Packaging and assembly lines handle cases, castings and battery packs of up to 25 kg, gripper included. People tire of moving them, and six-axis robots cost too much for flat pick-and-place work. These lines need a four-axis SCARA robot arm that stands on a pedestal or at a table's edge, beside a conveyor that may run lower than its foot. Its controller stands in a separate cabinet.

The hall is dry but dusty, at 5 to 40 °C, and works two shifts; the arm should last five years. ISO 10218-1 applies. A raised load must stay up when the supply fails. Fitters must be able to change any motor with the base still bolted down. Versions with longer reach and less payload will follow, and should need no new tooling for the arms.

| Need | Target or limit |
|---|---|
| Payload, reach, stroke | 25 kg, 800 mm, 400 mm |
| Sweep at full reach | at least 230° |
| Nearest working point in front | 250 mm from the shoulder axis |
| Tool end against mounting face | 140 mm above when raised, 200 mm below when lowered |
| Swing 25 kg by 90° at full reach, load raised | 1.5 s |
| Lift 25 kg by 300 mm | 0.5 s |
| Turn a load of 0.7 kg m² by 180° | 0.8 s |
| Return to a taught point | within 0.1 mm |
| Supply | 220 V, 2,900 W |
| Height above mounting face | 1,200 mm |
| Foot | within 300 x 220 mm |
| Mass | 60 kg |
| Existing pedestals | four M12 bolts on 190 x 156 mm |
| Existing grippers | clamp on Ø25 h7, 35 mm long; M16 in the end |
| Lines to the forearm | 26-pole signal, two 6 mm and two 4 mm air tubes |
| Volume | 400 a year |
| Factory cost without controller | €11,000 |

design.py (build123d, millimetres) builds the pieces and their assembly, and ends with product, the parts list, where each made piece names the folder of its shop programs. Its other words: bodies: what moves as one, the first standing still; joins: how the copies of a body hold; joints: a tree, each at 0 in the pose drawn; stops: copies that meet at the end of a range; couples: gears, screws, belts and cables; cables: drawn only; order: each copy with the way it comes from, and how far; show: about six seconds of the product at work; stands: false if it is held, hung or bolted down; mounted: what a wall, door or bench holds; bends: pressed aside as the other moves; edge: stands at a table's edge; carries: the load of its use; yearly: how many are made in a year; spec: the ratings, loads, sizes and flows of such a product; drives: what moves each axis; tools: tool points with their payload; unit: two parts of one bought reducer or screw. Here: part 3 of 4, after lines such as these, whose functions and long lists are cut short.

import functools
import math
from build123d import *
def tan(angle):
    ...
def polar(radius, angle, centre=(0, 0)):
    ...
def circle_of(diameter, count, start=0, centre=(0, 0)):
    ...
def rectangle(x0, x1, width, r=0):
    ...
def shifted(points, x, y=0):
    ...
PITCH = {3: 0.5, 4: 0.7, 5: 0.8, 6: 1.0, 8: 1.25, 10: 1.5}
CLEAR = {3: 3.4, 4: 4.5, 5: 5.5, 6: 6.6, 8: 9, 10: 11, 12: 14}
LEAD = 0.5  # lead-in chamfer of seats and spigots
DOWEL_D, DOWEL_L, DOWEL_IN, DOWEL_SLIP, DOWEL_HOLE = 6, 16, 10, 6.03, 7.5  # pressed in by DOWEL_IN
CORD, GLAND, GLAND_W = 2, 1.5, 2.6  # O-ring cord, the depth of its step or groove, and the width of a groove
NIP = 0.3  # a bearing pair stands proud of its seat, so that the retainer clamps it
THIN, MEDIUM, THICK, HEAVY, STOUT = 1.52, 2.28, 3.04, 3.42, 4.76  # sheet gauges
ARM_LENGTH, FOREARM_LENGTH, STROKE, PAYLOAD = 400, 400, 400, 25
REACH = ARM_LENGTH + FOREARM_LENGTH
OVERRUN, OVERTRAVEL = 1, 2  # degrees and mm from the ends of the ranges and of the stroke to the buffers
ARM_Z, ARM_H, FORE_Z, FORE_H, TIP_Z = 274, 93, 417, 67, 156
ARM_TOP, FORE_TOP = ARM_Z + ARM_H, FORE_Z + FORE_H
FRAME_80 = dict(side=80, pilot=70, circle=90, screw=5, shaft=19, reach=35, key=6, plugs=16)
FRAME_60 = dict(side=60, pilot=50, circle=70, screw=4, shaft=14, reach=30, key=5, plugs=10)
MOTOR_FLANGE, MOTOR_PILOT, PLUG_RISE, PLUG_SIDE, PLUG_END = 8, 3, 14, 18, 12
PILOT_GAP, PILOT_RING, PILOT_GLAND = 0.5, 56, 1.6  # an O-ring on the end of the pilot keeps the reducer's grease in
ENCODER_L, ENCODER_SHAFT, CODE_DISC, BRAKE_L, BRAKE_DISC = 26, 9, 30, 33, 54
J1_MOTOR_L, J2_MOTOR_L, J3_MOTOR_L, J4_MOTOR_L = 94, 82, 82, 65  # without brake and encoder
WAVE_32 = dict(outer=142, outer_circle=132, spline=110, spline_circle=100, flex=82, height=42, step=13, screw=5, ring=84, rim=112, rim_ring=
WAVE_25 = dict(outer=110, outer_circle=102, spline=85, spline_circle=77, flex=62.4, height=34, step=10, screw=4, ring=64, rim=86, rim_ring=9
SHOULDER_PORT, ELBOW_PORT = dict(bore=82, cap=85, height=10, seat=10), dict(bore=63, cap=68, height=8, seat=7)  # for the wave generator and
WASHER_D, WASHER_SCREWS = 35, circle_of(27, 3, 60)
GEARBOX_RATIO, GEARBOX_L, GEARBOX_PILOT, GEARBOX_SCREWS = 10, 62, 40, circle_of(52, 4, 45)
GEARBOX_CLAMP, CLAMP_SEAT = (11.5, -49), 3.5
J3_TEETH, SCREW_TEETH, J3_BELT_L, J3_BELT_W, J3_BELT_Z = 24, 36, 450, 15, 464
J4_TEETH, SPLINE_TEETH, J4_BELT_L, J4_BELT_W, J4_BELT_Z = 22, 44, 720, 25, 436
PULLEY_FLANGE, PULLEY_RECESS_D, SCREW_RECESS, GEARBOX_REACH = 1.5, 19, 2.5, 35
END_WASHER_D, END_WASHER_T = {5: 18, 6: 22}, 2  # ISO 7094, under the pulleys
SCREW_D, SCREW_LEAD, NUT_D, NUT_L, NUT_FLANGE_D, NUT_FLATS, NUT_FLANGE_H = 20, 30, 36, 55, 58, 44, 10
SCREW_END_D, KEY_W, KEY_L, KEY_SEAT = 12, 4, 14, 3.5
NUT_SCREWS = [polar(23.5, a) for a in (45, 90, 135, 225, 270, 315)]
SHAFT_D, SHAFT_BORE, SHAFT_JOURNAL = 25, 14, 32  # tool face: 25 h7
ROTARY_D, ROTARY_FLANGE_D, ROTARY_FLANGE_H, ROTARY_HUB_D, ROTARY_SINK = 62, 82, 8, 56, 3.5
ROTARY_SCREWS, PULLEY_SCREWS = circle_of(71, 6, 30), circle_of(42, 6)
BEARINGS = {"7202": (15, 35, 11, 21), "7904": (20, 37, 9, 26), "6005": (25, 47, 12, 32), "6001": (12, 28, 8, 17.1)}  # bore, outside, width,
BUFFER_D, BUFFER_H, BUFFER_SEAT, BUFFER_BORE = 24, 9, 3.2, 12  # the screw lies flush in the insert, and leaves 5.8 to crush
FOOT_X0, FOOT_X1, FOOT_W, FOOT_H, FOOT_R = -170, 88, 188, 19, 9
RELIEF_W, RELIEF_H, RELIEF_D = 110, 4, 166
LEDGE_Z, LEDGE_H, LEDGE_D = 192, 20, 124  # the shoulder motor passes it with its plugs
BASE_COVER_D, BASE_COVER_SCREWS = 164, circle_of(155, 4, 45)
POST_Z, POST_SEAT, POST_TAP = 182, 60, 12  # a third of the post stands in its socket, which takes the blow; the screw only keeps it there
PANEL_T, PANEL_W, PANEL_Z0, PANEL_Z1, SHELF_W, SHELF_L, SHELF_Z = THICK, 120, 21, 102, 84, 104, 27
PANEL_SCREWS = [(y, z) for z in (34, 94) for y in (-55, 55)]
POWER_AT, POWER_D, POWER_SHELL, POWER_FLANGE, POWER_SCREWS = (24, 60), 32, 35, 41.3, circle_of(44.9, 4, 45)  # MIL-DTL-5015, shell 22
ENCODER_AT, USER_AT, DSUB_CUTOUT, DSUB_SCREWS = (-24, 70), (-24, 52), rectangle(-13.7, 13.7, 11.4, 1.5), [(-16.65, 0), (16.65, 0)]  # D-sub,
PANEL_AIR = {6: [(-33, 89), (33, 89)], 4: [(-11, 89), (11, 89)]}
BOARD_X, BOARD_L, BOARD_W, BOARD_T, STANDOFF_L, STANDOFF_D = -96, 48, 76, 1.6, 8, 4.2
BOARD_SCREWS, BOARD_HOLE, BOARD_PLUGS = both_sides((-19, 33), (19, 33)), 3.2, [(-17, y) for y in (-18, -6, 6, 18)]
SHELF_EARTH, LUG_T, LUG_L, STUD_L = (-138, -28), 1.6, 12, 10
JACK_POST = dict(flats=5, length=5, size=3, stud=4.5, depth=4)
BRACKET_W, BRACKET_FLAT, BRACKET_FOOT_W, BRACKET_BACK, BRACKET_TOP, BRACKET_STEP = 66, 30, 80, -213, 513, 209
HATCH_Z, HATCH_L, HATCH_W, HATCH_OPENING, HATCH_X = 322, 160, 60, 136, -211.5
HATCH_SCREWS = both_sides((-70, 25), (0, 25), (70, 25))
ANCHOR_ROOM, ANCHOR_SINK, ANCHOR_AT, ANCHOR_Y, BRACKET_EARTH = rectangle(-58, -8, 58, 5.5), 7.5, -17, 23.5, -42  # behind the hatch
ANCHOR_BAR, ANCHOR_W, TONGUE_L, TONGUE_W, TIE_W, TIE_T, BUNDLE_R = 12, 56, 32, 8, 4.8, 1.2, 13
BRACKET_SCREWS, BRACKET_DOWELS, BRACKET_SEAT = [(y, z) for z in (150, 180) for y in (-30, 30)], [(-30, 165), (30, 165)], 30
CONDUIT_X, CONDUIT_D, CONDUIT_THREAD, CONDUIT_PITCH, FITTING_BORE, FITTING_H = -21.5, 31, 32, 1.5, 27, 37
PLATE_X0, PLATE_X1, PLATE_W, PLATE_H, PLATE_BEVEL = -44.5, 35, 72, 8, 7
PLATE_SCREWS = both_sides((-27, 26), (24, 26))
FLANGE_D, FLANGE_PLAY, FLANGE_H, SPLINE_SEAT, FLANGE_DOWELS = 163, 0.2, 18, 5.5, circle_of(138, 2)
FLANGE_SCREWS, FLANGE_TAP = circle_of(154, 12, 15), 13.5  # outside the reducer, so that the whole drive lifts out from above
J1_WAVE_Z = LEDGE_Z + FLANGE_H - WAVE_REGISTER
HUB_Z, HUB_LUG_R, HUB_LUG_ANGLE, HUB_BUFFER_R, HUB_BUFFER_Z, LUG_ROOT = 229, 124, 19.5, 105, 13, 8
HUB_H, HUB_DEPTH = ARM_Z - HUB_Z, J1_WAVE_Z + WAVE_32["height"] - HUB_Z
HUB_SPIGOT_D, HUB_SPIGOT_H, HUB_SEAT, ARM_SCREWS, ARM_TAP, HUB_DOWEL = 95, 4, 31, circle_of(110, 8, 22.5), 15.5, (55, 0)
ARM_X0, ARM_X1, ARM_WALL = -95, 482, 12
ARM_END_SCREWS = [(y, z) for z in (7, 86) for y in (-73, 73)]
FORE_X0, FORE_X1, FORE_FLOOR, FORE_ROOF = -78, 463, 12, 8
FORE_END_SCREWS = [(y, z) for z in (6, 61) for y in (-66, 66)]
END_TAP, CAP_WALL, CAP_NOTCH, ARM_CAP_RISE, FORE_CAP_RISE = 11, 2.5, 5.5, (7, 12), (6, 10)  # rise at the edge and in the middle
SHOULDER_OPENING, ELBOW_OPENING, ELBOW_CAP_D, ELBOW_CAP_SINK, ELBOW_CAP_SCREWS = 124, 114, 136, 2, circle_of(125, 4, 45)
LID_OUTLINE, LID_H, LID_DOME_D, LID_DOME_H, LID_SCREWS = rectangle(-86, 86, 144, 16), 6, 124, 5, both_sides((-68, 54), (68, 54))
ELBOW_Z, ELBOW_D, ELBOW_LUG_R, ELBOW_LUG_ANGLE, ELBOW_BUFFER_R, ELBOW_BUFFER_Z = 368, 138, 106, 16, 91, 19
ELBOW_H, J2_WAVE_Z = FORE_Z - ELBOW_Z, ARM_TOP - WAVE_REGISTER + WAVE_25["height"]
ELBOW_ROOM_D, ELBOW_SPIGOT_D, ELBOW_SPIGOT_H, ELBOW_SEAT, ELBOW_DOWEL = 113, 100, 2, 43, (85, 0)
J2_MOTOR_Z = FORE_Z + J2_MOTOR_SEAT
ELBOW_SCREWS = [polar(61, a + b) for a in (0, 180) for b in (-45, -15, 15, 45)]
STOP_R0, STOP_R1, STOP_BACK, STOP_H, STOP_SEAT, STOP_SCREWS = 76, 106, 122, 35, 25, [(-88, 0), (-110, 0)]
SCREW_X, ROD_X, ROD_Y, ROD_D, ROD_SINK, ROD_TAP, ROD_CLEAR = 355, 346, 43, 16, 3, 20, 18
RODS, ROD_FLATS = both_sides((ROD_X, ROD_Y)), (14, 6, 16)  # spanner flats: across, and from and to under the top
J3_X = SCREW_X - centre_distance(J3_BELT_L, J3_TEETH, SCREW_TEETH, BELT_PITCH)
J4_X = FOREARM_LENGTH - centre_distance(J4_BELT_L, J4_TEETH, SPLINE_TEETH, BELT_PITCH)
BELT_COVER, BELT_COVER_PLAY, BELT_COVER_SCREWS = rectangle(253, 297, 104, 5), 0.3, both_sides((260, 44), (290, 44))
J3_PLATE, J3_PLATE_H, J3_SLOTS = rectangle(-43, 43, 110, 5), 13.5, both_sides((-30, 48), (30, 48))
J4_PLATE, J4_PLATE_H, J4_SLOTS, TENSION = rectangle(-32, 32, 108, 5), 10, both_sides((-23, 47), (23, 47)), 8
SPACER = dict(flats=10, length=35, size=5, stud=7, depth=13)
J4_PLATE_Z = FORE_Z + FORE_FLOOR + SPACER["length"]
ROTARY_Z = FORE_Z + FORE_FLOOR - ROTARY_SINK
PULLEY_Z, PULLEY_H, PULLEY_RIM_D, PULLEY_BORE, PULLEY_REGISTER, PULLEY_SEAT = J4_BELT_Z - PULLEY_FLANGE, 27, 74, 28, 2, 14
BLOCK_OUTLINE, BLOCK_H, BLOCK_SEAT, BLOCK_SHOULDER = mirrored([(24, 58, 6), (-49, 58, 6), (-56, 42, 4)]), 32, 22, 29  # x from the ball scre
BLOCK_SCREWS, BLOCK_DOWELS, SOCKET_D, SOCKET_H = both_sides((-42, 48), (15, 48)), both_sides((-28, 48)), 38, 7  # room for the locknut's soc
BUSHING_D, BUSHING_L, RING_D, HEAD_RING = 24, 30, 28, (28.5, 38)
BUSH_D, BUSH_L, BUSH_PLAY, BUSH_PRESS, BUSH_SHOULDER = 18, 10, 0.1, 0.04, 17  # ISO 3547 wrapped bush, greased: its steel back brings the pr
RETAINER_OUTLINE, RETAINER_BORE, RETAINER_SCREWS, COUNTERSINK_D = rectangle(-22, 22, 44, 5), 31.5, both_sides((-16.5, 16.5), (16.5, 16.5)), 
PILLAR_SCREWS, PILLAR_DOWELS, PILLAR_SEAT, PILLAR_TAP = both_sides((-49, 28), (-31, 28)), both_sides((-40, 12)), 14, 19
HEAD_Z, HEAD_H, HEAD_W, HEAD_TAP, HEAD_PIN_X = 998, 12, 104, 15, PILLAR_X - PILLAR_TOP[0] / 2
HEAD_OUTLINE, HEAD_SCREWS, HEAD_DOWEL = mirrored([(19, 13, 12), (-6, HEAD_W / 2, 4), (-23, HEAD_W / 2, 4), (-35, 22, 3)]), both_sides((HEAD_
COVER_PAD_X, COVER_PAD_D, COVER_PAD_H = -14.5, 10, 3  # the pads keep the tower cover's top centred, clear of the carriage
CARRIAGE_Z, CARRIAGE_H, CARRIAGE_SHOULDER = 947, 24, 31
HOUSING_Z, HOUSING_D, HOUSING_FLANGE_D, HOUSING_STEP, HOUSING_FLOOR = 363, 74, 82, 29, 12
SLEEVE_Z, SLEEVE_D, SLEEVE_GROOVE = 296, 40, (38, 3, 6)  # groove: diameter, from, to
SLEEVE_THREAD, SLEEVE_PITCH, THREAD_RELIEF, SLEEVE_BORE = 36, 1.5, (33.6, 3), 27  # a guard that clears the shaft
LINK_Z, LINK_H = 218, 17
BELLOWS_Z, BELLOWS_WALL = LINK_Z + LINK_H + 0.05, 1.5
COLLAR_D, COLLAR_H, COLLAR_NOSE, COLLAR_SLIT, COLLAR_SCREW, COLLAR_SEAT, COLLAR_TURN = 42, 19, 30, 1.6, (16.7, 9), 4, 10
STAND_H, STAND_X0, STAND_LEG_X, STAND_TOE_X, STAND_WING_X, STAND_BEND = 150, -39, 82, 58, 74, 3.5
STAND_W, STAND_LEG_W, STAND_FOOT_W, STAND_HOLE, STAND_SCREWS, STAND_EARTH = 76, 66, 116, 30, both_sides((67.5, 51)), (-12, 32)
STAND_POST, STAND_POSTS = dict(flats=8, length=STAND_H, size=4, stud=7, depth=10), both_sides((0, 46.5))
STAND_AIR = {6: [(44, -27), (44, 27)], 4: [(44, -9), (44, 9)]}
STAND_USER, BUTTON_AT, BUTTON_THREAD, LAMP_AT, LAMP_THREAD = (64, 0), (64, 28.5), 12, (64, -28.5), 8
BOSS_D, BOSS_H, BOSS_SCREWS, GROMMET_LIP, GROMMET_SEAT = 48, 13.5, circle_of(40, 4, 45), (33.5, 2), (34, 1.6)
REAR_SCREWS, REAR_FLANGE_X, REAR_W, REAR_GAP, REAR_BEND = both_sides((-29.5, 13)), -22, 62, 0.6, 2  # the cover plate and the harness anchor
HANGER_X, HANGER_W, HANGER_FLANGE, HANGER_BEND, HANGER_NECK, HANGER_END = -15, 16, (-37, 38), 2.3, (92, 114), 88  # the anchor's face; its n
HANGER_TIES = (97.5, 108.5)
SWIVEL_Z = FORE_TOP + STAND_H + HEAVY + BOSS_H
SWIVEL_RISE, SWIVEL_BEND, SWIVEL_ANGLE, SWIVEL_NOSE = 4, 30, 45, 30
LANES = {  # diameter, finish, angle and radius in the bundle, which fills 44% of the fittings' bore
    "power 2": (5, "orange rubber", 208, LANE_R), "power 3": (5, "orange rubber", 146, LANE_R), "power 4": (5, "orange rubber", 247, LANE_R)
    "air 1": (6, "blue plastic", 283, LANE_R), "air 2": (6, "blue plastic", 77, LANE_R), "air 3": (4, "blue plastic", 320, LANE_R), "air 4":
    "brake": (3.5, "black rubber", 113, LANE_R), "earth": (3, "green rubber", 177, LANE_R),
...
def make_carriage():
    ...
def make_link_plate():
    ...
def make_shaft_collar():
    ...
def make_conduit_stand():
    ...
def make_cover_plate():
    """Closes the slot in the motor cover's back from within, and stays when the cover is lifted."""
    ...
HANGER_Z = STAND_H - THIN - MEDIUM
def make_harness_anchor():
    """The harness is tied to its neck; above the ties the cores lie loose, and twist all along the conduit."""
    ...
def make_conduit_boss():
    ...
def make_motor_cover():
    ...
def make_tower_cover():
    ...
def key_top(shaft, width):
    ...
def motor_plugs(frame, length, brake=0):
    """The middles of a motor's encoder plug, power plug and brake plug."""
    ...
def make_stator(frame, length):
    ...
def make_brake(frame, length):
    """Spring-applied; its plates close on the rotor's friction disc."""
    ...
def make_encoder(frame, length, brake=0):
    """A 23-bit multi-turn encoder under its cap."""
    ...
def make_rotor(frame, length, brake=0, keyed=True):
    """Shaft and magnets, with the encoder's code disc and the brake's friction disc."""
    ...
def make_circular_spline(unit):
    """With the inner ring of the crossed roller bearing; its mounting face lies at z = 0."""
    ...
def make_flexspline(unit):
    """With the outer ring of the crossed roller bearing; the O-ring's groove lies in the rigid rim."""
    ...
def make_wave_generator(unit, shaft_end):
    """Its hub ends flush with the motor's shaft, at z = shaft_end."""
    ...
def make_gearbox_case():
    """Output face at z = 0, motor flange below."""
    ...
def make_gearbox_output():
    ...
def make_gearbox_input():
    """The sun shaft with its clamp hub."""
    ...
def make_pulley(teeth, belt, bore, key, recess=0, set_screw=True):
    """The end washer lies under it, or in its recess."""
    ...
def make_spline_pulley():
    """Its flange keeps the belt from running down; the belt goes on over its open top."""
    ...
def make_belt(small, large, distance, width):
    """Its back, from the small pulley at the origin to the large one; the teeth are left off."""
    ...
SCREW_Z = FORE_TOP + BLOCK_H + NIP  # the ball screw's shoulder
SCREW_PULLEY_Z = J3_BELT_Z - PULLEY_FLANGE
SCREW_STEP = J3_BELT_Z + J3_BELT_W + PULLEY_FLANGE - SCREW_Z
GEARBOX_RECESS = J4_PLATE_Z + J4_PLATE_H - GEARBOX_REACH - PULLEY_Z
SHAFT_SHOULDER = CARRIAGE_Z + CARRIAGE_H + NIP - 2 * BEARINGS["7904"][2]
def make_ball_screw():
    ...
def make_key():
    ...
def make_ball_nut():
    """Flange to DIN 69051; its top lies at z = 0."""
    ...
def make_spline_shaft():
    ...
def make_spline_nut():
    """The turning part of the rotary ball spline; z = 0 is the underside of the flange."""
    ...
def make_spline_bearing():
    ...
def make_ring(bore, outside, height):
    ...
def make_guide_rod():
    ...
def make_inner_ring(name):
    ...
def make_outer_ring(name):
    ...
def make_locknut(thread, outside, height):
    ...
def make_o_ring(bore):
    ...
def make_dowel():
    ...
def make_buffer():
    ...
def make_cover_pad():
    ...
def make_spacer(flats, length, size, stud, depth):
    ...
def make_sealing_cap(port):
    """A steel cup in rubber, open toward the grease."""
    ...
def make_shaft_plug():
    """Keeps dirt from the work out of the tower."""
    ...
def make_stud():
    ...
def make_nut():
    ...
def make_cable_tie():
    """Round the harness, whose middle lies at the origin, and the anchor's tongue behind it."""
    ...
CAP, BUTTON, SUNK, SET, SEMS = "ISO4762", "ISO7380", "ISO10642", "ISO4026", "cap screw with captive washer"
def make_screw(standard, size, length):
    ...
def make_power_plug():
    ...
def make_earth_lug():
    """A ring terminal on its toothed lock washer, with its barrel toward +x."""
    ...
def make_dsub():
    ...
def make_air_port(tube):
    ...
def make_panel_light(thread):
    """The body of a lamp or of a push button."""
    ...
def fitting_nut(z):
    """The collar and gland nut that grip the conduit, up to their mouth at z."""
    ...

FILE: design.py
def make_grommet():
    """Lines the stand's hole, and lets the harness turn in it; its lip is squeezed under the boss."""
    with BuildPart() as part:
        turned([(FITTING_BORE, -HEAVY, LEAD), (STAND_HOLE + 0.3, -HEAVY, LEAD), (STAND_HOLE + 0.3, 0), (GROMMET_LIP[0], 0), GROMMET_LIP, (FITTING_BORE, GROMMET_LIP[1], LEAD)])
    return part.part


def make_conduit_fitting():
    with BuildPart() as part:
        turned([(FITTING_BORE, -PLATE_H), (CONDUIT_THREAD, -PLATE_H, LEAD), (CONDUIT_THREAD, 0), (45, 0), (45, 6, 1), (40, 6), *fitting_nut(FITTING_H)])
        holes(circle_of(45, 12), 4, FITTING_H - 14, FITTING_H)
    return part.part


def make_swivel_base():
    with BuildPart() as part:
        turned([(FITTING_BORE + 1.6, -10), (CONDUIT_THREAD, -10, LEAD), (CONDUIT_THREAD, 0), (44, 0), (44, SWIVEL_RISE - 1, LEAD), (FITTING_BORE + 1.6, SWIVEL_RISE - 1)])
    return part.part


SWIVEL_END = Plane((-SWIVEL_BEND * (1 - math.cos(math.radians(SWIVEL_ANGLE))), 0, SWIVEL_RISE + SWIVEL_BEND * math.sin(math.radians(SWIVEL_ANGLE))), z_dir=(-tan(SWIVEL_ANGLE), 0, 1))


def make_swivel_elbow():
    with BuildPart() as nose:
        turned([(FITTING_BORE, 0), (40, 0), *fitting_nut(SWIVEL_NOSE)])
        holes(circle_of(45, 12), 4, SWIVEL_NOSE - 14, SWIVEL_NOSE)
    with BuildPart() as part:
        turned([(FITTING_BORE, -8), (FITTING_BORE + 1.5, -8), (FITTING_BORE + 1.5, SWIVEL_RISE - 0.9), (38, SWIVEL_RISE - 0.9), (38, SWIVEL_RISE), (FITTING_BORE, SWIVEL_RISE)])
        with BuildSketch(Plane.XY.offset(SWIVEL_RISE)):
            Circle(18)
            Circle(FITTING_BORE / 2, mode=Mode.SUBTRACT)
        revolve(axis=Axis((-SWIVEL_BEND, 0, SWIVEL_RISE), (0, -1, 0)), revolution_arc=SWIVEL_ANGLE)
        slab(rectangle(14.5, 23, 14, 2), SWIVEL_RISE + 3, SWIVEL_RISE + 15)
        add(SWIVEL_END * nose.part)
    return part.part


# ---------------------------------------------------------------- places
OVER, TOP, UNDER = Rot(180, 0, 0), (0, 0, 1), (0, 0, -1)
ELBOW, TOOL, SCREW_AXIS = Pos(ARM_LENGTH, 0, 0), Pos(REACH, 0, 0), Pos(ARM_LENGTH + SCREW_X, 0, 0)
J1_MOTOR = Pos(0, 0, LEDGE_Z) * Rot(0, 0, 90)
J1_WAVE = Pos(0, 0, J1_WAVE_Z) * Rot(0, 0, 90)
J2_MOTOR = ELBOW * Pos(0, 0, J2_MOTOR_Z) * Rot(0, 180, 0)
J2_WAVE = ELBOW * Pos(0, 0, J2_WAVE_Z) * Rot(0, 180, 0)
J1_SHAFT_END, J2_SHAFT_END = LEDGE_Z + FRAME_80["reach"] - J1_WAVE_Z, J2_WAVE_Z - J2_MOTOR_Z + FRAME_80["reach"]
WASHERS = [J1_WAVE * Pos(0, 0, J1_SHAFT_END), J2_WAVE * Pos(0, 0, J2_SHAFT_END)]
J3_MOTOR = ELBOW * Pos(J3_X, 0, FORE_TOP + J3_PLATE_H) * Rot(0, 180, 0)
GEARBOX = ELBOW * Pos(J4_X, 0, J4_PLATE_Z + J4_PLATE_H) * OVER
J4_MOTOR = GEARBOX * Pos(0, 0, -GEARBOX_L)
MOTOR_PULLEY = ELBOW * Pos(J3_X, 0, SCREW_PULLEY_Z) * Rot(0, 0, 180)
SCREW_PULLEY, GEARBOX_PULLEY = SCREW_AXIS * Pos(0, 0, SCREW_PULLEY_Z), ELBOW * Pos(J4_X, 0, PULLEY_Z)
MOTOR_WASHER, END_WASHERS = MOTOR_PULLEY * OVER, [SCREW_PULLEY * Pos(0, 0, SCREW_RECESS) * OVER, GEARBOX_PULLEY * Pos(0, 0, GEARBOX_RECESS) * OVER]
HUB, ARM, HOUSING, FORE, DECK = Pos(0, 0, HUB_Z), Pos(0, 0, ARM_Z), ELBOW * Pos(0, 0, ELBOW_Z), ELBOW * Pos(0, 0, FORE_Z), ELBOW * Pos(0, 0, FORE_TOP)
BLOCK, CARRIAGE, PLATE = SCREW_AXIS * Pos(0, 0, FORE_TOP), TOOL * Pos(0, 0, CARRIAGE_Z), Pos(CONDUIT_X, 0, BRACKET_TOP)
COLLAR = TOOL * Pos(0, 0, LINK_Z - COLLAR_H) * Rot(0, 0, COLLAR_TURN)
RETAINERS = [BLOCK * Pos(0, 0, BLOCK_H + NIP), CARRIAGE * Pos(0, 0, CARRIAGE_H + NIP)]
PANEL = Plane((FOOT_X0 - PANEL_T, 0, 0), (0, 1, 0), (1, 0, 0)).location
STAND_TOP = DECK * Pos(0, 0, STAND_H + HEAVY)
BOARD = Pos(BOARD_X, 0, SHELF_Z + STANDOFF_L)
DSUBS = [PANEL * Pos(*ENCODER_AT) * OVER, PANEL * Pos(*USER_AT) * OVER, STAND_TOP * Pos(*STAND_USER) * Rot(0, 0, 90)]
POWER = PANEL * Pos(*POWER_AT) * OVER
BUFFERS = [place * lug_face(r, angle, side, z).location for place, r, angle, z in ((HUB, HUB_BUFFER_R, HUB_LUG_ANGLE, HUB_BUFFER_Z), (HOUSING, ELBOW_BUFFER_R, ELBOW_LUG_ANGLE, ELBOW_BUFFER_Z)) for side in (-1, 1)]
ANCHOR_FLOOR = HATCH.location * Pos(0, 0, -ANCHOR_SINK)
EARTH_LUGS = [Pos(*SHELF_EARTH, SHELF_Z + PANEL_T) * Rot(0, 0, 90), DECK * Pos(*STAND_EARTH, STAND_H) * OVER, ANCHOR_FLOOR * Pos(*ANCHOR_EARTH) * Rot(0, 0, 220)]
TIES = [Pos(HATCH_X + ANCHOR_SINK + BUNDLE_R, 0, HATCH_Z + ANCHOR_AT + side * (ANCHOR_BAR + TIE_W) / 2) for side in (-1, 1)]
TIES += [DECK * Pos(HANGER_X + BUNDLE_R, 0, z) for z in HANGER_TIES]
COVER_PADS = [SCREW_AXIS * Plane((COVER_PAD_X, side * HEAD_W / 2, HEAD_Z + HEAD_H / 2), z_dir=(0, side, 0)).location for side in (-1, 1)]
RING_H = round(CARRIAGE_Z - STROKE - OVERTRAVEL - FORE_TOP - BLOCK_H)
HEAD_RING_H = round(HEAD_Z - OVERTRAVEL - CARRIAGE_Z - NUT_L + NUT_FLANGE_H)


def spots(place, points, z=0, turn=Location()):
    return [place * Pos(x, y, z) * turn for x, y, *_ in points]


def cap_places(place, x0, x1):
    return [place * Plane((x0, 0, 0), (0, -1, 0), (-1, 0, 0)).location, place * Plane.YZ.offset(x1).location]


def air_places(tube):
    return spots(PANEL, PANEL_AIR[tube], 0, OVER) + spots(STAND_TOP, STAND_AIR[tube])


ARM_CAPS, FORE_CAPS = cap_places(ARM, ARM_X0, ARM_X1), cap_places(FORE, FORE_X0, FORE_X1)
# Screws in metal go in with medium threadlocker; those that bear on ABS have a nylon patch. Cap screws are of grade 12.9.
SCREWS = {  # name: standard, size, length, places
    "Flange screw": (CAP, 5, 30, spots(Pos(0, 0, LEDGE_Z), FLANGE_SCREWS, FLANGE_H)),
    "Shoulder spline screw": (CAP, 5, 20, spots(Pos(0, 0, LEDGE_Z), wave_holes(WAVE_32, "spline"), SPLINE_SEAT, OVER)),
    "Motor screw": (CAP, 5, 16, [p for motor in (J1_MOTOR, J2_MOTOR, J3_MOTOR) for p in spots(motor, motor_holes(FRAME_80), -MOTOR_FLANGE, OVER)]),
    "Shaft screw": (CAP, 6, 16, [washer * Pos(0, 0, THICK) for washer in WASHERS]),
    "Washer screw": (CAP, 3, 10, [p for washer in WASHERS for p in spots(washer, WASHER_SCREWS, THICK)]),
    "Hub screw": (CAP, 5, 20, spots(HUB, wave_holes(WAVE_32, "outer"), HUB_SEAT)),
    "Buffer screw": (SUNK, 5, 12, [buffer * Pos(0, 0, BUFFER_SEAT) for buffer in BUFFERS]),
    "Post screw": (CAP, 6, 70, [post_place(side) * Pos(0, 0, POST_SEAT) for side in (-1, 1)]),
    "Arm screw": (CAP, 8, 25, spots(ARM, ARM_SCREWS, ARM_WALL)),
    "Stop screw": (CAP, 8, 35, spots(ELBOW, STOP_SCREWS, ARM_TOP + STOP_SEAT)),
    "Elbow spline screw": (CAP, 4, 20, spots(HOUSING, wave_holes(WAVE_25, "spline"), ELBOW_SEAT)),
    "Elbow output screw": (CAP, 4, 20, spots(ELBOW, wave_holes(WAVE_25, "outer"), ARM_TOP - ARM_WALL, OVER)),
    "Forearm screw": (CAP, 6, 25, spots(FORE, ELBOW_SCREWS, FORE_FLOOR)),
    "Spline bearing screw": (CAP, 4, 20, spots(TOOL, ROTARY_SCREWS, ROTARY_Z + ROTARY_FLANGE_H - 4.5)),
    "Pulley screw": (CAP, 4, 20, spots(TOOL, PULLEY_SCREWS, PULLEY_Z + PULLEY_SEAT)),
    "Gearbox screw": (CAP, 5, 12, spots(GEARBOX, GEARBOX_SCREWS, J4_PLATE_H - 5.5)),
    "Tool motor screw": (CAP, 4, 16, spots(J4_MOTOR, motor_holes(FRAME_60), -MOTOR_FLANGE, OVER)),
    "Gearbox clamp screw": (CAP, 4, 12, spots(GEARBOX * Plane.XZ.location, [GEARBOX_CLAMP], -CLAMP_SEAT, OVER)),
    "Gearbox plate screw": (SEMS, 5, 20, spots(ELBOW, shifted(J4_SLOTS, J4_X), J4_PLATE_Z + J4_PLATE_H)),
    "Motor plate screw": (SEMS, 5, 25, spots(DECK, shifted(J3_SLOTS, J3_X), J3_PLATE_H)),
    "Motor pulley set screw": (SET, 4, 4, [MOTOR_PULLEY * Pos(key_top(19, 6) + 4, 0, J3_BELT_W / 2 + PULLEY_FLANGE) * Rot(0, 90, 0)]),

    "Motor pulley screw": (BUTTON, 6, 12, [MOTOR_WASHER * Pos(0, 0, END_WASHER_T)]),
    "End screw": (BUTTON, 5, 12, [washer * Pos(0, 0, END_WASHER_T) for washer in END_WASHERS]),
    "Gearbox pulley set screw": (SET, 4, 5, [GEARBOX_PULLEY * Pos(key_top(14, 5) + 5, 0, J4_BELT_W / 2 + PULLEY_FLANGE) * Rot(0, 90, 0)]),
    "Tower foot screw": (CAP, 6, 30, spots(BLOCK, BLOCK_SCREWS, BLOCK_SEAT)),
    "Retainer screw": (SUNK, 4, 12, [p for retainer in RETAINERS for p in spots(retainer, RETAINER_SCREWS, STOUT)]),
    "Pillar screw": (CAP, 6, 35, spots(BLOCK, PILLAR_SCREWS, PILLAR_SEAT, OVER)),
    "Head screw": (CAP, 5, 25, spots(SCREW_AXIS, HEAD_SCREWS, HEAD_Z + HEAD_H)),
    "Belt cover screw": (SUNK, 4, 8, spots(DECK, BELT_COVER_SCREWS)),
    "Nut screw": (BUTTON, 6, 20, spots(SCREW_AXIS, NUT_SCREWS, CARRIAGE_Z - NUT_FLANGE_H, OVER)),
    # the rods' narrow end faces bear on aluminium: their four screws are tightened to 25 N m and no more
    "Carriage screw": (CAP, 10, 35, spots(ELBOW, RODS, CARRIAGE_Z + CARRIAGE_H)),
    "Link screw": (CAP, 10, 30, spots(ELBOW, RODS, LINK_Z, OVER)),
    "Collar screw": (CAP, 4, 12, spots(COLLAR * Plane.XZ.location, [COLLAR_SCREW], COLLAR_SEAT)),
    "Stand screw": (CAP, 5, 10, spots(DECK, STAND_SCREWS, HEAVY)),
    "Stand post screw": (BUTTON, 4, 10, spots(STAND_TOP, STAND_POSTS)),
    "Cover plate screw": (BUTTON, 4, 8, spots(DECK, REAR_SCREWS, HANGER_Z, OVER)),
    "Boss screw": (CAP, 3, 10, spots(DECK, BOSS_SCREWS, STAND_H, OVER)),
    "Plug screw": (CAP, 3, 6, spots(POWER, POWER_SCREWS, 3)),
    "Board screw": (CAP, 3, 6, spots(BOARD, BOARD_SCREWS, BOARD_T)),
    "Earth screw": (BUTTON, 4, 8, [EARTH_LUGS[2] * Pos(0, 0, LUG_T)]),
    "Anchor screw": (BUTTON, 4, 8, spots(ANCHOR_FLOOR, ANCHOR_SCREWS, MEDIUM)),
    "Panel screw": (BUTTON, 4, 8, spots(PANEL, PANEL_SCREWS, 0, OVER)),
    "Base cover screw": (BUTTON, 4, 8, spots(Location(), BASE_COVER_SCREWS, RELIEF_H - THIN, OVER)),
    "Bracket screw": (CAP, 6, 40, spots(REAR.location, BRACKET_SCREWS, -BRACKET_SEAT, OVER)),
    "Bracket cover screw": (BUTTON, 4, 8, spots(HATCH.location, HATCH_SCREWS, THIN)),
    "Conduit plate screw": (CAP, 4, 12, spots(PLATE, PLATE_SCREWS, PLATE_H - 4.5)),
    "Arm cap screw": (CAP, 4, 12, [p for cap in ARM_CAPS for p in spots(cap, ARM_END_SCREWS, CAP_WALL)]),
    "Forearm cap screw": (CAP, 4, 12, [p for cap in FORE_CAPS for p in spots(cap, FORE_END_SCREWS, CAP_WALL)]),
    "Shoulder cap screw": (BUTTON, 3, 10, spots(Location(), LID_SCREWS, ARM_TOP + CAP_WALL)),
    "Elbow cap screw": (BUTTON, 4, 8, spots(ELBOW, ELBOW_CAP_SCREWS, ARM_Z + ELBOW_CAP_SINK - THIN, OVER)),
    "Cover screw": (BUTTON, 3, 10, spots(DECK, cover_holes(), RIM_SEAT)),
}


def screws(name):
    *kind, places = SCREWS[name]
    return [place * make_screw(*kind) for place in places]


if __name__ == "__main__":
    stop_post, washer, buffer, dowel, retainer = make_stop_post(), make_shaft_washer(), make_buffer(), make_dowel(), make_bearing_retainer()
    arm_cap, forearm_cap, rod, spacer, dsub = make_arm_end_cap(), make_forearm_end_cap(), make_guide_rod(), make_spacer(**SPACER), make_dsub()
    assembly = Compound(children=[
        # base
        Location() * make_base(),  # Base-1
        Pos(0, 0, RELIEF_H - THIN) * make_base_cover(),  # Base cover-1
        *[post_place(side) * stop_post for side in (-1, 1)],  # Stop post
        Pos(FOOT_X0, 0, 0) * make_connector_panel(),  # Connector panel-1
        *[place * make_ring(3, STANDOFF_D, STANDOFF_L) for place in spots(BOARD, BOARD_SCREWS, -STANDOFF_L)],  # Standoff
        BOARD * make_battery_board(),  # Battery board-1
        *[place * make_earth_lug() for place in EARTH_LUGS],  # Earth lug
        *[lug * Pos(0, 0, -sheet) * make_stud() for lug, sheet in zip(EARTH_LUGS, (PANEL_T, HEAVY))],  # Earth stud
        *[lug * Pos(0, 0, LUG_T) * make_nut() for lug in EARTH_LUGS[:2]],  # Earth nut
        POWER * make_power_plug(),  # Power plug-1
        DSUBS[0] * dsub,  # Encoder socket-1
        *[place * dsub for place in DSUBS[1:]],  # User socket
        *[place * make_spacer(**JACK_POST) for socket in DSUBS for place in spots(socket, DSUB_SCREWS, 1)],  # Jack post
        *[place * make_air_port(6) for place in air_places(6)],  # Large air port
        *[place * make_air_port(4) for place in air_places(4)],  # Small air port
        Location() * make_cable_bracket(),  # Cable bracket-1
        HATCH.location * make_bracket_cover(),  # Bracket cover-1
        ANCHOR_FLOOR * Pos(ANCHOR_AT, 0, 0) * make_cable_anchor(),  # Cable anchor-1
        *[place * make_cable_tie() for place in TIES],  # Cable tie
        PLATE * make_conduit_plate(),  # Conduit plate-1
        PLATE * Pos(0, 0, PLATE_H) * make_conduit_fitting(),  # Conduit fitting-1
        *[place * dowel for place in spots(REAR.location, BRACKET_DOWELS, DOWEL_IN - DOWEL_L) + spots(HUB, [HUB_DOWEL], HUB_H - DOWEL_IN)],  # Dowel
        *[place * dowel for place in spots(HOUSING, [ELBOW_DOWEL], ELBOW_H - DOWEL_IN) + spots(BLOCK, BLOCK_DOWELS, DOWEL_IN - DOWEL_L)],  # Dowel
        *[place * dowel for place in spots(Location(), FLANGE_DOWELS, LEDGE_Z - DOWEL_IN)],  # Dowel
        *[place * dowel for place in spots(BLOCK, PILLAR_DOWELS, BLOCK_H - DOWEL_IN) + spots(SCREW_AXIS, [HEAD_DOWEL], HEAD_Z - DOWEL_IN)],  # Dowel
        # shoulder
        Pos(0, 0, LEDGE_Z) * make_motor_flange(),  # Motor flange-1
        J1_MOTOR * make_stator(FRAME_80, J1_MOTOR_L),  # Shoulder stator-1
        J1_MOTOR * make_rotor(FRAME_80, J1_MOTOR_L),  # Shoulder rotor-1
        J1_MOTOR * make_encoder(FRAME_80, J1_MOTOR_L),  # Shoulder encoder-1
        J1_WAVE * make_circular_spline(WAVE_32),  # Shoulder circular spline-1
        J1_WAVE * make_flexspline(WAVE_32),  # Shoulder flexspline-1
        J1_WAVE * make_wave_generator(WAVE_32, J1_SHAFT_END),  # Shoulder wave generator-1
        J1_WAVE * Pos(0, 0, -GLAND / 2) * make_o_ring(WAVE_32["ring"]),  # Shoulder seal-1
        J1_WAVE * Pos(0, 0, WAVE_32["height"] - GLAND / 2) * make_o_ring(WAVE_32["rim_ring"]),  # Output seal-1
        *[motor * Pos(0, 0, MOTOR_PILOT + PILOT_GLAND / 2) * make_o_ring(PILOT_RING) for motor in (J1_MOTOR, J2_MOTOR)],  # Motor seal
        *[place * washer for place in WASHERS],  # Shaft washer
        HUB * make_shoulder_hub(),  # Shoulder hub-1
        ARM * Pos(0, 0, HUB_SPIGOT_H) * OVER * make_sealing_cap(SHOULDER_PORT),  # Shoulder sealing cap-1
        *[place * buffer for place in BUFFERS],  # Buffer
        # inner arm
        ARM * make_inner_arm(),  # Inner arm-1
        *[place * arm_cap for place in ARM_CAPS],  # Arm end cap
        Pos(0, 0, ARM_TOP) * make_shoulder_cap(),  # Shoulder cap-1
        ELBOW * Pos(0, 0, ARM_Z + ELBOW_CAP_SINK - THIN) * make_elbow_cap(),  # Elbow cap-1
        ELBOW * Pos(0, 0, ARM_TOP) * make_elbow_stop(),  # Elbow stop-1
        # elbow
        HOUSING * make_elbow_housing(),  # Elbow housing-1
        J2_MOTOR * make_stator(FRAME_80, J2_MOTOR_L),  # Elbow stator-1
        J2_MOTOR * make_rotor(FRAME_80, J2_MOTOR_L),  # Elbow rotor-1
        J2_MOTOR * make_encoder(FRAME_80, J2_MOTOR_L),  # Elbow encoder-1
        J2_WAVE * make_circular_spline(WAVE_25),  # Elbow circular spline-1
        J2_WAVE * make_flexspline(WAVE_25),  # Elbow flexspline-1
        J2_WAVE * make_wave_generator(WAVE_25, J2_SHAFT_END),  # Elbow wave generator-1
        J2_WAVE * Pos(0, 0, -GLAND / 2) * make_o_ring(WAVE_25["ring"]),  # Elbow seal-1
        J2_WAVE * Pos(0, 0, WAVE_25["height"] - GLAND / 2) * make_o_ring(WAVE_25["rim_ring"]),  # Elbow output seal-1
        ELBOW * Pos(0, 0, ARM_TOP - ARM_WALL + ELBOW_PORT["seat"] - ELBOW_PORT["height"]) * make_sealing_cap(ELBOW_PORT),  # Elbow sealing cap-1
        # forearm
        FORE * make_forearm(),  # Forearm-1
        *[place * forearm_cap for place in FORE_CAPS],  # Forearm end cap
        DECK * make_motor_cover(),  # Motor cover-1
        DECK * make_cover_plate(),  # Cover plate-1
        DECK * Pos(0, 0, -HEAVY) * make_belt_cover(),  # Belt cover-1
        TOOL * Pos(0, 0, FORE_TOP) * make_tower_cover(),  # Tower cover-1
        DECK * make_conduit_stand(),  # Conduit stand-1
        *[place * make_spacer(**STAND_POST) for place in spots(DECK, STAND_POSTS)],  # Stand post
        STAND_TOP * make_conduit_boss(),  # Conduit boss-1
        STAND_TOP * make_grommet(),  # Grommet-1
        DECK * make_harness_anchor(),  # Harness anchor-1
        STAND_TOP * Pos(*BUTTON_AT) * make_panel_light(BUTTON_THREAD),  # Brake release button-1
        STAND_TOP * Pos(*LAMP_AT) * make_panel_light(LAMP_THREAD),  # Ready lamp-1
        ELBOW * Pos(0, 0, SWIVEL_Z) * make_swivel_base(),  # Swivel base-1
        ELBOW * Pos(0, 0, SWIVEL_Z) * make_swivel_elbow(),  # Swivel elbow-1
        # lift
        DECK * Pos(J3_X, 0, 0) * make_lift_motor_plate(),  # Lift motor plate-1
        J3_MOTOR * make_stator(FRAME_80, J3_MOTOR_L),  # Lift stator-1
        J3_MOTOR * make_rotor(FRAME_80, J3_MOTOR_L, BRAKE_L),  # Lift rotor-1
        J3_MOTOR * make_brake(FRAME_80, J3_MOTOR_L),  # Lift brake-1
        J3_MOTOR * make_encoder(FRAME_80, J3_MOTOR_L, BRAKE_L),  # Lift encoder-1
        MOTOR_PULLEY * make_pulley(J3_TEETH, J3_BELT_W, FRAME_80["shaft"], FRAME_80["key"]),  # Motor pulley-1
        MOTOR_WASHER * make_ring(CLEAR[6], END_WASHER_D[6], END_WASHER_T),  # Motor pulley washer-1
        ELBOW * Pos(J3_X, 0, J3_BELT_Z) * make_belt(J3_TEETH, SCREW_TEETH, SCREW_X - J3_X, J3_BELT_W),  # Lift belt-1
        SCREW_PULLEY * make_pulley(SCREW_TEETH, J3_BELT_W, SCREW_END_D, KEY_W, SCREW_RECESS, set_screw=False),  # Screw pulley-1
        *[place * make_ring(CLEAR[5], END_WASHER_D[5], END_WASHER_T) for place in END_WASHERS],  # End washer
        SCREW_AXIS * Pos(0, 0, SCREW_Z + SCREW_STEP - LEAD - KEY_L) * make_key(),  # Key-1
        SCREW_AXIS * Pos(0, 0, SCREW_Z) * make_ball_screw(),  # Ball screw-1
        SCREW_AXIS * Pos(0, 0, CARRIAGE_Z) * make_ball_nut(),  # Ball nut-1
        *[SCREW_AXIS * Pos(0, 0, SCREW_Z - k * BEARINGS["7202"][2]) * make_inner_ring("7202") for k in (1, 2)],  # Screw bearing inner ring
        *[SCREW_AXIS * Pos(0, 0, SCREW_Z - k * BEARINGS["7202"][2]) * make_outer_ring("7202") for k in (1, 2)],  # Screw bearing outer ring
        SCREW_AXIS * Pos(0, 0, SCREW_Z - 2 * BEARINGS["7202"][2]) * OVER * make_locknut(15, 25, 9),  # Screw locknut-1
        SCREW_AXIS * Pos(0, 0, HEAD_Z) * make_inner_ring("6001"),  # Head bearing inner ring-1
        SCREW_AXIS * Pos(0, 0, HEAD_Z) * make_outer_ring("6001"),  # Head bearing outer ring-1
        BLOCK * make_tower_foot(),  # Tower foot-1
        *[place * retainer for place in RETAINERS],  # Bearing retainer
        SCREW_AXIS * Pos(0, 0, PILLAR_Z) * make_tower_pillar(),  # Tower pillar-1
        SCREW_AXIS * Pos(0, 0, HEAD_Z) * make_tower_head(),  # Tower head-1
        *[place * make_cover_pad() for place in COVER_PADS],  # Cover pad
        *[place * make_ring(ROD_D + 0.04, BUSHING_D, BUSHING_L) for place in spots(DECK, RODS)],  # Ball bushing
        *[place * make_ring(ROD_D + BUSH_PLAY, BUSH_D + BUSH_PRESS, BUSH_L) for place in spots(FORE, RODS)],  # Rod bush
        *[place * make_ring(ROD_D + 1, RING_D, RING_H) for place in spots(DECK, RODS, BLOCK_H)],  # Stroke buffer
        SCREW_AXIS * Pos(0, 0, HEAD_Z - HEAD_RING_H) * make_ring(*HEAD_RING, HEAD_RING_H),  # Head buffer-1
        CARRIAGE * make_carriage(),  # Carriage-1
        *[place * rod for place in spots(ELBOW, RODS, ROD_Z)],  # Guide rod
        TOOL * Pos(0, 0, LINK_Z) * make_link_plate(),  # Link plate-1
        # tool axis
        *[place * spacer for place in spots(FORE, shifted(J4_SLOTS, J4_X), FORE_FLOOR)],  # Spacer
        ELBOW * Pos(J4_X, 0, J4_PLATE_Z) * make_gearbox_plate(),  # Gearbox plate-1
        GEARBOX * make_gearbox_case(),  # Gearbox case-1
        GEARBOX * make_gearbox_input(),  # Gearbox input-1
        GEARBOX * make_gearbox_output(),  # Gearbox output-1
        J4_MOTOR * make_stator(FRAME_60, J4_MOTOR_L),  # Tool stator-1
        J4_MOTOR * make_rotor(FRAME_60, J4_MOTOR_L, keyed=False),  # Tool rotor-1
        J4_MOTOR * make_encoder(FRAME_60, J4_MOTOR_L),  # Tool encoder-1
        GEARBOX_PULLEY * make_pulley(J4_TEETH, J4_BELT_W, FRAME_60["shaft"], FRAME_60["key"], GEARBOX_RECESS),  # Gearbox pulley-1
        ELBOW * Pos(J4_X, 0, J4_BELT_Z) * make_belt(J4_TEETH, SPLINE_TEETH, FOREARM_LENGTH - J4_X, J4_BELT_W),  # Tool belt-1
        TOOL * Pos(0, 0, PULLEY_Z) * make_spline_pulley(),  # Spline pulley-1
        TOOL * Pos(0, 0, ROTARY_Z) * make_spline_bearing(),  # Spline bearing-1
        TOOL * Pos(0, 0, ROTARY_Z) * make_spline_nut(),  # Spline nut-1
        TOOL * Pos(0, 0, TIP_Z) * make_spline_shaft(),  # Spline shaft-1
        TOOL * Pos(0, 0, SHAFT_SHOULDER + SHAFT_JOURNAL) * make_shaft_plug(),  # Shaft plug-1
        *[TOOL * Pos(0, 0, SHAFT_SHOULDER + k * BEARINGS["7904"][2]) * make_inner_ring("7904") for k in (0, 1)],  # Shaft bearing inner ring
        *[TOOL * Pos(0, 0, SHAFT_SHOULDER + k * BEARINGS["7904"][2]) * make_outer_ring("7904") for k in (0, 1)],  # Shaft bearing outer ring
        RETAINERS[1] * make_locknut(20, 30, 10),  # Shaft locknut-1
        TOOL * Pos(0, 0, LINK_Z) * make_inner_ring("6005"),  # Link bearing inner ring-1
        TOOL * Pos(0, 0, LINK_Z) * make_outer_ring("6005"),  # Link bearing outer ring-1
        COLLAR * make_shaft_collar(),  # Shaft collar-1
        TOOL * Pos(0, 0, HOUSING_Z) * make_spline_housing(),  # Spline housing-1
        TOOL * Pos(0, 0, SLEEVE_Z) * make_sleeve(),  # Sleeve-1
        TOOL * Pos(0, 0, BELLOWS_Z) * make_bellows(),  # Bellows-1
        # screws
        *screws("Flange screw"),  # Flange screw
        *screws("Shoulder spline screw"),  # Shoulder spline screw
        *screws("Motor screw"),  # Motor screw
        *screws("Shaft screw"),  # Shaft screw
        *screws("Washer screw"),  # Washer screw
        *screws("Hub screw"),  # Hub screw
        *screws("Buffer screw"),  # Buffer screw
        *screws("Post screw"),  # Post screw
        *screws("Arm screw"),  # Arm screw
        *screws("Stop screw"),  # Stop screw
        *screws("Elbow spline screw"),  # Elbow spline screw
        *screws("Elbow output screw"),  # Elbow output screw
        *screws("Forearm screw"),  # Forearm screw
        *screws("Spline bearing screw"),  # Spline bearing screw
        *screws("Pulley screw"),  # Pulley screw
        *screws("Gearbox screw"),  # Gearbox screw
        *screws("Tool motor screw"),  # Tool motor screw
        *screws("Gearbox clamp screw"),  # Gearbox clamp screw
        *screws("Gearbox plate screw"),  # Gearbox plate screw
        *screws("Motor plate screw"),  # Motor plate screw
        *screws("Motor pulley set screw"),  # Motor pulley set screw
        *screws("Motor pulley screw"),  # Motor pulley screw
        *screws("End screw"),  # End screw
        *screws("Gearbox pulley set screw"),  # Gearbox pulley set screw
        *screws("Tower foot screw"),  # Tower foot screw
        *screws("Retainer screw"),  # Retainer screw
        *screws("Pillar screw"),  # Pillar screw
        *screws("Head screw"),  # Head screw
        *screws("Belt cover screw"),  # Belt cover screw
        *screws("Nut screw"),  # Nut screw
        *screws("Carriage screw"),  # Carriage screw
        *screws("Link screw"),  # Link screw
        *screws("Collar screw"),  # Collar screw
        *screws("Stand screw"),  # Stand screw
        *screws("Stand post screw"),  # Stand post screw
        *screws("Cover plate screw"),  # Cover plate screw
        *screws("Boss screw"),  # Boss screw
        *screws("Plug screw"),  # Plug screw
        *screws("Board screw"),  # Board screw
        *screws("Earth screw"),  # Earth screw
        *screws("Anchor screw"),  # Anchor screw
        *screws("Panel screw"),  # Panel screw
        *screws("Base cover screw"),  # Base cover screw
        *screws("Bracket screw"),  # Bracket screw
        *screws("Bracket cover screw"),  # Bracket cover screw
        *screws("Conduit plate screw"),  # Conduit plate screw
        *screws("Arm cap screw"),  # Arm cap screw
        *screws("Forearm cap screw"),  # Forearm cap screw
        *screws("Shoulder cap screw"),  # Shoulder cap screw
        *screws("Elbow cap screw"),  # Elbow cap screw
        *screws("Cover screw"),  # Cover screw
    ])


# ---------------------------------------------------------------- cables
# Supply, all from the controller's cabinet through the plugs of the connector panel
#   motor phases   four servo drives on a 220 V AC, 2,900 W supply, of which the controller lets them draw 2,600 W together; 0.75 mm2 ETFE cores and 13 A contacts bear 6.6 A rated, 15 A for a second;
#                  breaker, fuses and the drives' overload trips are in the cabinet
#   24 V DC, 1 A   switched: brake output and lamp. The two-channel stop circuit brakes all axes on their ramps (category 1), then takes their torque off
#                  and drops this output; if the mains fail, relays short the motors' windings, so that the arm never coasts
#   24 V DC, 1 A   standing: stays live when the stop circuit is open, and feeds only the brake release button
#   5 V DC, 1 A    the drives' encoder ports; 3.6 V, 0.2 mA from the battery board keeps the turn counts while they are off
#   J1 motor 6.6 A: drive 1, power cable 1      J1 encoder: port 1, encoder cable 1, battery lead 1
#   J2 motor 4.8 A: drive 2, power cable 2      J2 encoder: port 2, encoder cable 2, battery lead 2
#   J3 motor 4.8 A: drive 3, power cable 3      J3 encoder: port 3, encoder cable 3, battery lead 3
#   J4 motor 2.8 A: drive 4, power cable 4      J4 encoder: port 4, encoder cable 4, battery lead 4
#   J3 brake 0.5 A: the button's changeover contact joins the coil to the brake output at rest, and to the standing 24 V while it is pressed
#   lamp 20 mA: servo-ready output. The brake cable has four cores: brake output, standing 24 V, servo-ready and 0 V
#   earth: power plug to the lugs of panel, bracket and stand, and to each motor in its power cable; the base has its own terminal on its side
# The harness has no jackets, so that it can twist: loose ETFE cores in braided sleeves, 4 x 0.75 mm2 (1.7 across) for a motor, three pairs of 0.14 for an encoder,
# 26 x 0.2 (1.0 across) for the user and 4 x 0.3 for the brake. Nothing grips it between the ties in the bracket and those under the stand, a metre apart.
LOOP_X, EARTH_LANE = -72, (11, 14.5)
BRACKET_WAY = [(-158, 156, 180), (-181.3, 165.7, 135), (-191, 189, 90), (-191, 300, 90), (-191, 385, 90), (-186.5, 403.5, 62), (-173, 418, 33), (-130, 446, 33), (-90, 470, 24),
               (-56, 479, 14), (-31.5, 493, 52), (CONDUIT_X, 522, 90)]  # x, z, heading from +x
CONDUIT_WAY = [(CONDUIT_X, BRACKET_TOP + PLATE_H + FITTING_H - 4, 90), (-19, 596, 83), (11, 681, 57), (90, 743, 24), (190, 764, 1), (289, 747, -22), (339, 720, -37)]
CONDUIT_FINISH, RIB_D, RIB_RADIUS, RIB_PITCH, RIB_END = "#3c3d42 plastic", 4, 15.2, 8, 8


def way(body, stations, lane=(0, 0)):
    """Cable points along stations in the plane of the arms; lane: to the left of the heading, and toward +y."""
    left, y = lane
    points = [(polar(left, heading + 90, (x, z)), polar(1, heading)) for x, z, heading in stations]
    return [[body, [round(x, 1), round(y, 1), round(z, 1)], [round(dx, 3), 0, round(dz, 3)]] for (x, z), (dx, dz) in points]


def swivel_stations():
    mouth = SWIVEL_END.from_local_coords((0, 0, SWIVEL_NOSE - 4))
    bend = [(*polar(SWIVEL_BEND, a, (-SWIVEL_BEND, SWIVEL_RISE)), a - 90) for a in (SWIVEL_ANGLE, SWIVEL_ANGLE / 2, 0)]
    return shifted([(mouth.X, mouth.Z, -SWIVEL_ANGLE), *bend], ARM_LENGTH, SWIVEL_Z)


def conduit_rib():
    """The spiral rib of the conduit, four points a turn; it goes with the arm from where it crosses the shoulder axis."""
    x, z, heading = zip(*CONDUIT_WAY, swivel_stations()[0])
    path = Edge.make_spline([(a, 0, b) for a, b in zip(x, z)], tangents=[(polar(1, h)[0], 0, polar(1, h)[1]) for h in heading])
    steps, through = round(4 * (path.length - 2 * RIB_END) / RIB_PITCH), []
    for k in range(steps + 1):
        share = (RIB_END + (path.length - 2 * RIB_END) * k / steps) / path.length
        middle, along, side = path @ share, path % share, Vector(0, 1, 0)
        out, turning = ([side, along.cross(side), -side, side.cross(along)] * 2)[k % 4:k % 4 + 2]
        through.append(["base" if middle.X < 0 else "inner arm", [round(v, 1) for v in middle + out * RIB_RADIUS], [round(v, 3) for v in turning + along * (RIB_PITCH / (2 * math.pi * RIB_RADIUS))]])
    return {"d": RIB_D, "finish": CONDUIT_FINISH, "through": through}


def plug_points(motor, frame, length, heading, brake=0):
    """Where cables that run along heading meet a motor's encoder plug, power plug and brake plug."""
    sideways = abs(Vector(heading).dot((motor * Pos(0, 1, 0)).position - motor.position)) < 0.5
    return [[round(v, 1) for v in (motor * Pos(plug)).position - Vector(heading) * (PLUG_SIDE / 2 if sideways else 6)] for plug in motor_plugs(frame, length, brake)]


def from_panel(y, z, depth):
    return [["base", [round(FOOT_X0 - PANEL_T + depth, 1), y, z], [1, 0, 0]]]


def to_stand(at, depth):
    """The end of a cable that comes down, turns and rises into a part of the user panel."""
    return [["forearm", [ARM_LENGTH + at[0], at[1], FORE_TOP + STAND_H + HEAVY - depth], [0, 0, 1]]]


def base_loop(start, end):
    """A cable's turn from the connector panel up into the bracket, long enough for the panel to be drawn out."""
    (_, y0, z0), (_, y1, z1) = start, end
    low, apex = z0 + 6, LOOP_X + z1 - BRACKET_WAY[0][1]
    radius, drift = (z1 - low) / 2, round((y1 - y0) / (2 * (z1 - low)), 2)
    return [["base", [round(apex - radius, 1), y0, low], [1, 0, 0.1]], ["base", [round(apex, 1), round((y0 + y1) / 2, 1), round(low + radius, 1)], [0, drift, 1]], ["base", [round(apex - radius, 1), y1, z1], [-1, 0, 0]]]

def motor_loop(plug, side):
    """The same slack for a cable of the shoulder motor, in a loop beside it."""
    (x, _, z), y, radius = plug, side * 57, 27
    return [["base", [-70, side * 46, z - 2 * radius], [1, 0, 0]], ["base", [-22, y, z - 2 * radius], [1, 0, 0]], ["base", [radius - 22, y, z - radius], [0, 0, 1]], ["base", [-22, y, z], [-1, 0, 0]],
            ["base", [x, side * 31, z], [0, -side, 0]], ["base", plug, [0, -side, 0]]]


def stand_loop(start, end):
    """Half a circle under the stand, from the ties up into the user panel."""
    (x0, y0, level), (x1, y1, _) = start, end
    radius = math.hypot(x1 - x0, y1 - y0) / 2
    bottom = [round((x0 + x1) / 2, 1), round((y0 + y1) / 2, 1), round(level - radius, 1)]
    return [["forearm", bottom, [round(x1 - x0, 1), round(y1 - y0, 1), 0]], ["forearm", [x1, y1, level], [0, 0, 1]]]


def harness():
    down, on = [0, 0, -1], [1, 0, 0]
    tied = [(ARM_LENGTH + HANGER_X + BUNDLE_R, FORE_TOP + z, -90) for z in reversed(HANGER_NECK)]
    pin = lambda k: from_panel(*polar(8, 180 + 60 * k, POWER_AT), 16)
    contact = lambda k: from_panel(ENCODER_AT[0] - 9 + 6 * k, ENCODER_AT[1], 10)
    plugs = lambda body, motor, frame, length, heading, brake=0: [[body, point, heading] for point in plug_points(motor, frame, length, heading, brake)]
    beside = lambda end, x: ["forearm", [ARM_LENGTH + x, *end[1][1:]], on]
    via = lambda x, y, z, *heading: ["forearm", [ARM_LENGTH + x, y, FORE_TOP + z], list(heading)]
    j2 = plugs("forearm", J2_MOTOR, FRAME_80, J2_MOTOR_L, down)
    j3, j4 = plugs("forearm", J3_MOTOR, FRAME_80, J3_MOTOR_L, on, BRAKE_L), plugs("forearm", J4_MOTOR, FRAME_60, J4_MOTOR_L, on)
    ends = {
        "power 2": (pin(1), [via(2, 22, 68, 0.5, 1, 0), via(FRAME_80["plugs"], j2[1][1][1], 42, *down), j2[1]]), "encoder 2": (contact(1), [via(-11, 24, 70, -0.2, 1, 0), j2[0]]),
        "power 3": (pin(2), [via(16, 26, 62, 1, 0.7, 0), via(70, 48, 70, 1, 0, 0.2), beside(j3[1], 150), j3[1]]),
        "encoder 3": (contact(2), [via(24, 22, 66, 1, 0.8, 0), via(80, 47, 92, 1, 0.1, 0.9), beside(j3[0], 160), j3[0]]),
        "power 4": (pin(0), [via(20, -27, 66, 1, -0.6, 0), via(60, -40, 85, 1, 0, 0.9), j4[1]]), "encoder 4": (contact(3), [via(24, -21, 60, 1, -0.8, 0), via(64, -45, 96, 0.6, 0, 1), beside(j4[0], 104), j4[0]]),
        "user": (from_panel(*USER_AT, 10), to_stand(STAND_USER, 10)), "brake": (pin(4), to_stand(BUTTON_AT, 16)), "earth": (pin(5), to_stand((STAND_EARTH[0] + LUG_L - 3, STAND_EARTH[1]), HEAVY + 4.5)),
        **{f"air {k + 1}": (from_panel(*start, 6) + from_panel(*start, 12), to_stand(end, 12) + to_stand(end, 6)) for k, (start, end) in enumerate(zip(PANEL_AIR[6] + PANEL_AIR[4], STAND_AIR[6] + STAND_AIR[4]))},
    }
    cables = [{"d": CONDUIT_D, "finish": CONDUIT_FINISH, "through": way("base", CONDUIT_WAY[:2]) + way("inner arm", CONDUIT_WAY[2:]) + way("swivel", swivel_stations()[:1])}, conduit_rib()]
    for name, (d, finish, angle, radius) in LANES.items():
        lane, (start, end) = polar(radius, angle), ends[name]
        bundle = way("base", BRACKET_WAY + CONDUIT_WAY[:2], lane) + way("inner arm", CONDUIT_WAY[2:], lane) + way("swivel", swivel_stations(), lane) + way("forearm", tied, lane)
        through = start + base_loop(start[0][1], bundle[0][1]) + bundle + (stand_loop(bundle[-1][1], end[0][1]) if end[0][2] == [0, 0, 1] else [])
        cables.append({"d": d, "finish": finish, "through": through + end})
    for which, name, start, side in ((1, "power 2", pin(3), 1), (0, "encoder 2", contact(0), -1)):
        cables.append({"d": LANES[name][0], "finish": LANES[name][1], "through": start + motor_loop(plug_points(J1_MOTOR, FRAME_80, J1_MOTOR_L, (0, -side, 0))[which], side)})
    for k, (x, y) in enumerate(BOARD_PLUGS):
        _, (x1, y1, z1), _ = contact(k)[0]
        cables.append({"d": 2, "finish": "red rubber", "through": [["base", [BOARD_X + x, y, SHELF_Z + STANDOFF_L + BOARD_T], [0, 0, 1]], ["base", [x1, y1, z1 - 4], [-1, 0, 0]]]})
    button, earth, riser = to_stand(BUTTON_AT, 16)[0][1], from_panel(*POWER_AT, 16), way("base", [*BRACKET_WAY[:3], (BRACKET_WAY[2][0], HATCH_Z - 85, 90)], EARTH_LANE)
    barrel = Plane(EARTH_LUGS[2] * Pos(LUG_L, 0, 2.4))
    return cables + [
        {"d": 3, "finish": "green rubber", "through": earth + [["base", [SHELF_EARTH[0], SHELF_EARTH[1] + LUG_L, SHELF_Z + PANEL_T + 2.4], [0, -1, 0]]]},
        {"d": 3, "finish": "green rubber", "through": earth + base_loop(earth[0][1], riser[0][1]) + riser + [["base", [round(v, 1) for v in barrel.origin], [round(-v, 2) for v in barrel.x_dir]]]},
        {"d": 3, "finish": "black rubber", "through": [["forearm", button, down], beside(j3[2], 90), j3[2]]},
        *[{"d": 1.5, "finish": colour, "through": [["forearm", [button[0] + pole, *button[1:]], down], ["forearm", [button[0] + pole + 9, (BUTTON_AT[1] + LAMP_AT[1]) / 2, button[2] - 18], [0, -1, 0]]]
           + to_stand((LAMP_AT[0] + pole, LAMP_AT[1]), 16)} for pole, colour in ((-1.5, "red rubber"), (1.5, "black rubber"))],
    ]


# ---------------------------------------------------------------- product
SILVER, ORANGE, WHITE, BRIGHT, ZINC = "#b4bcc4 paint", "#e65d0a plastic", "#eceded plastic", "aluminium", "zinc steel"
ALUMINIUM, CAST, SHEET = "aluminium 6061-T6", "aluminium A356", "steel DC01"
MADE = {
    "Base": (CAST, SILVER), "Base cover": (SHEET, ZINC), "Stop post": ("steel C45", SILVER), "Connector panel": (SHEET, ZINC), "Battery board": ("FR4", "green plastic"),
    "Cable bracket": (CAST, SILVER), "Bracket cover": (SHEET, SILVER), "Conduit plate": (ALUMINIUM, SILVER), "Motor flange": (ALUMINIUM, BRIGHT), "Shaft washer": (SHEET, "blackened steel"),
    "Shoulder hub": (ALUMINIUM, SILVER), "Inner arm": (ALUMINIUM, SILVER), "Arm end cap": ("ABS", WHITE), "Shoulder cap": ("ABS", WHITE), "Elbow cap": (SHEET, SILVER),
    "Elbow stop": (ALUMINIUM, SILVER), "Elbow housing": (ALUMINIUM, SILVER), "Forearm": (ALUMINIUM, SILVER), "Forearm end cap": ("ABS", WHITE), "Motor cover": ("ABS V0", ORANGE),
    "Tower cover": ("ABS V0", ORANGE), "Conduit stand": (SHEET, ZINC), "Conduit boss": (ALUMINIUM, "black anodised aluminium"), "Lift motor plate": (ALUMINIUM, BRIGHT), "Tower foot": (ALUMINIUM, BRIGHT),
    "Bearing retainer": ("mild steel S235", ZINC), "Tower pillar": (ALUMINIUM, BRIGHT), "Tower head": (ALUMINIUM, BRIGHT), "Carriage": (ALUMINIUM, BRIGHT),
    "Link plate": (ALUMINIUM, BRIGHT), "Gearbox plate": (ALUMINIUM, BRIGHT), "Belt cover": (SHEET, SILVER), "Shaft collar": ("stainless steel 303", "stainless steel"),
    "Spline housing": (ALUMINIUM, BRIGHT), "Sleeve": ("stainless steel 303", "stainless steel"), "Bellows": ("rubber NBR", "black rubber"), "Cable anchor": (SHEET, ZINC),
    "Harness anchor": (SHEET, ZINC), "Cover plate": (SHEET, "#e65d0a paint"),
}


def threads(points, d, z0, z1, pitch=None, male=False):
    return [{"male": male, "d": d, "pitch": pitch or PITCH[d], "from": [x, y, z0], "to": [x, y, z1]} for x, y in points]


PLANNED = {"Sleeve": {"threads": threads([(0, 0)], SLEEVE_THREAD, HOUSING_Z - SLEEVE_Z + THREAD_RELIEF[1], HOUSING_Z - SLEEVE_Z + HOUSING_FLOOR, SLEEVE_PITCH, True)},
           "Spline housing": {"threads": threads([(0, 0)], SLEEVE_THREAD, 0, HOUSING_FLOOR, SLEEVE_PITCH)}}


def bought(name, grams, finish="steel", material="steel", **more):
    return {"bought": name, "grams": grams, "finish": finish, "material": material, **more}


def motor(joint, rating, stator, rotor, brake=0, keyed=True):
    safe = "safety-rated " if joint in ("Shoulder", "Elbow") else ""  # the drives watch these two near their stops
    name, end = f"AC servo motor 220 V {rating} with oil seal, {safe}absolute encoder and thermal protector", FRAME_80["reach"]
    return {f"{joint} stator": bought(name, stator, "black paint", "aluminium"), f"{joint} rotor": bought(name, rotor, threads=threads([(0, 0)] * keyed, 6, end, end - 16)),
            f"{joint} encoder": bought(name, 120, "black plastic", "PBT-GF30"), **({f"{joint} brake": bought(name, brake, "black paint")} if brake else {})}
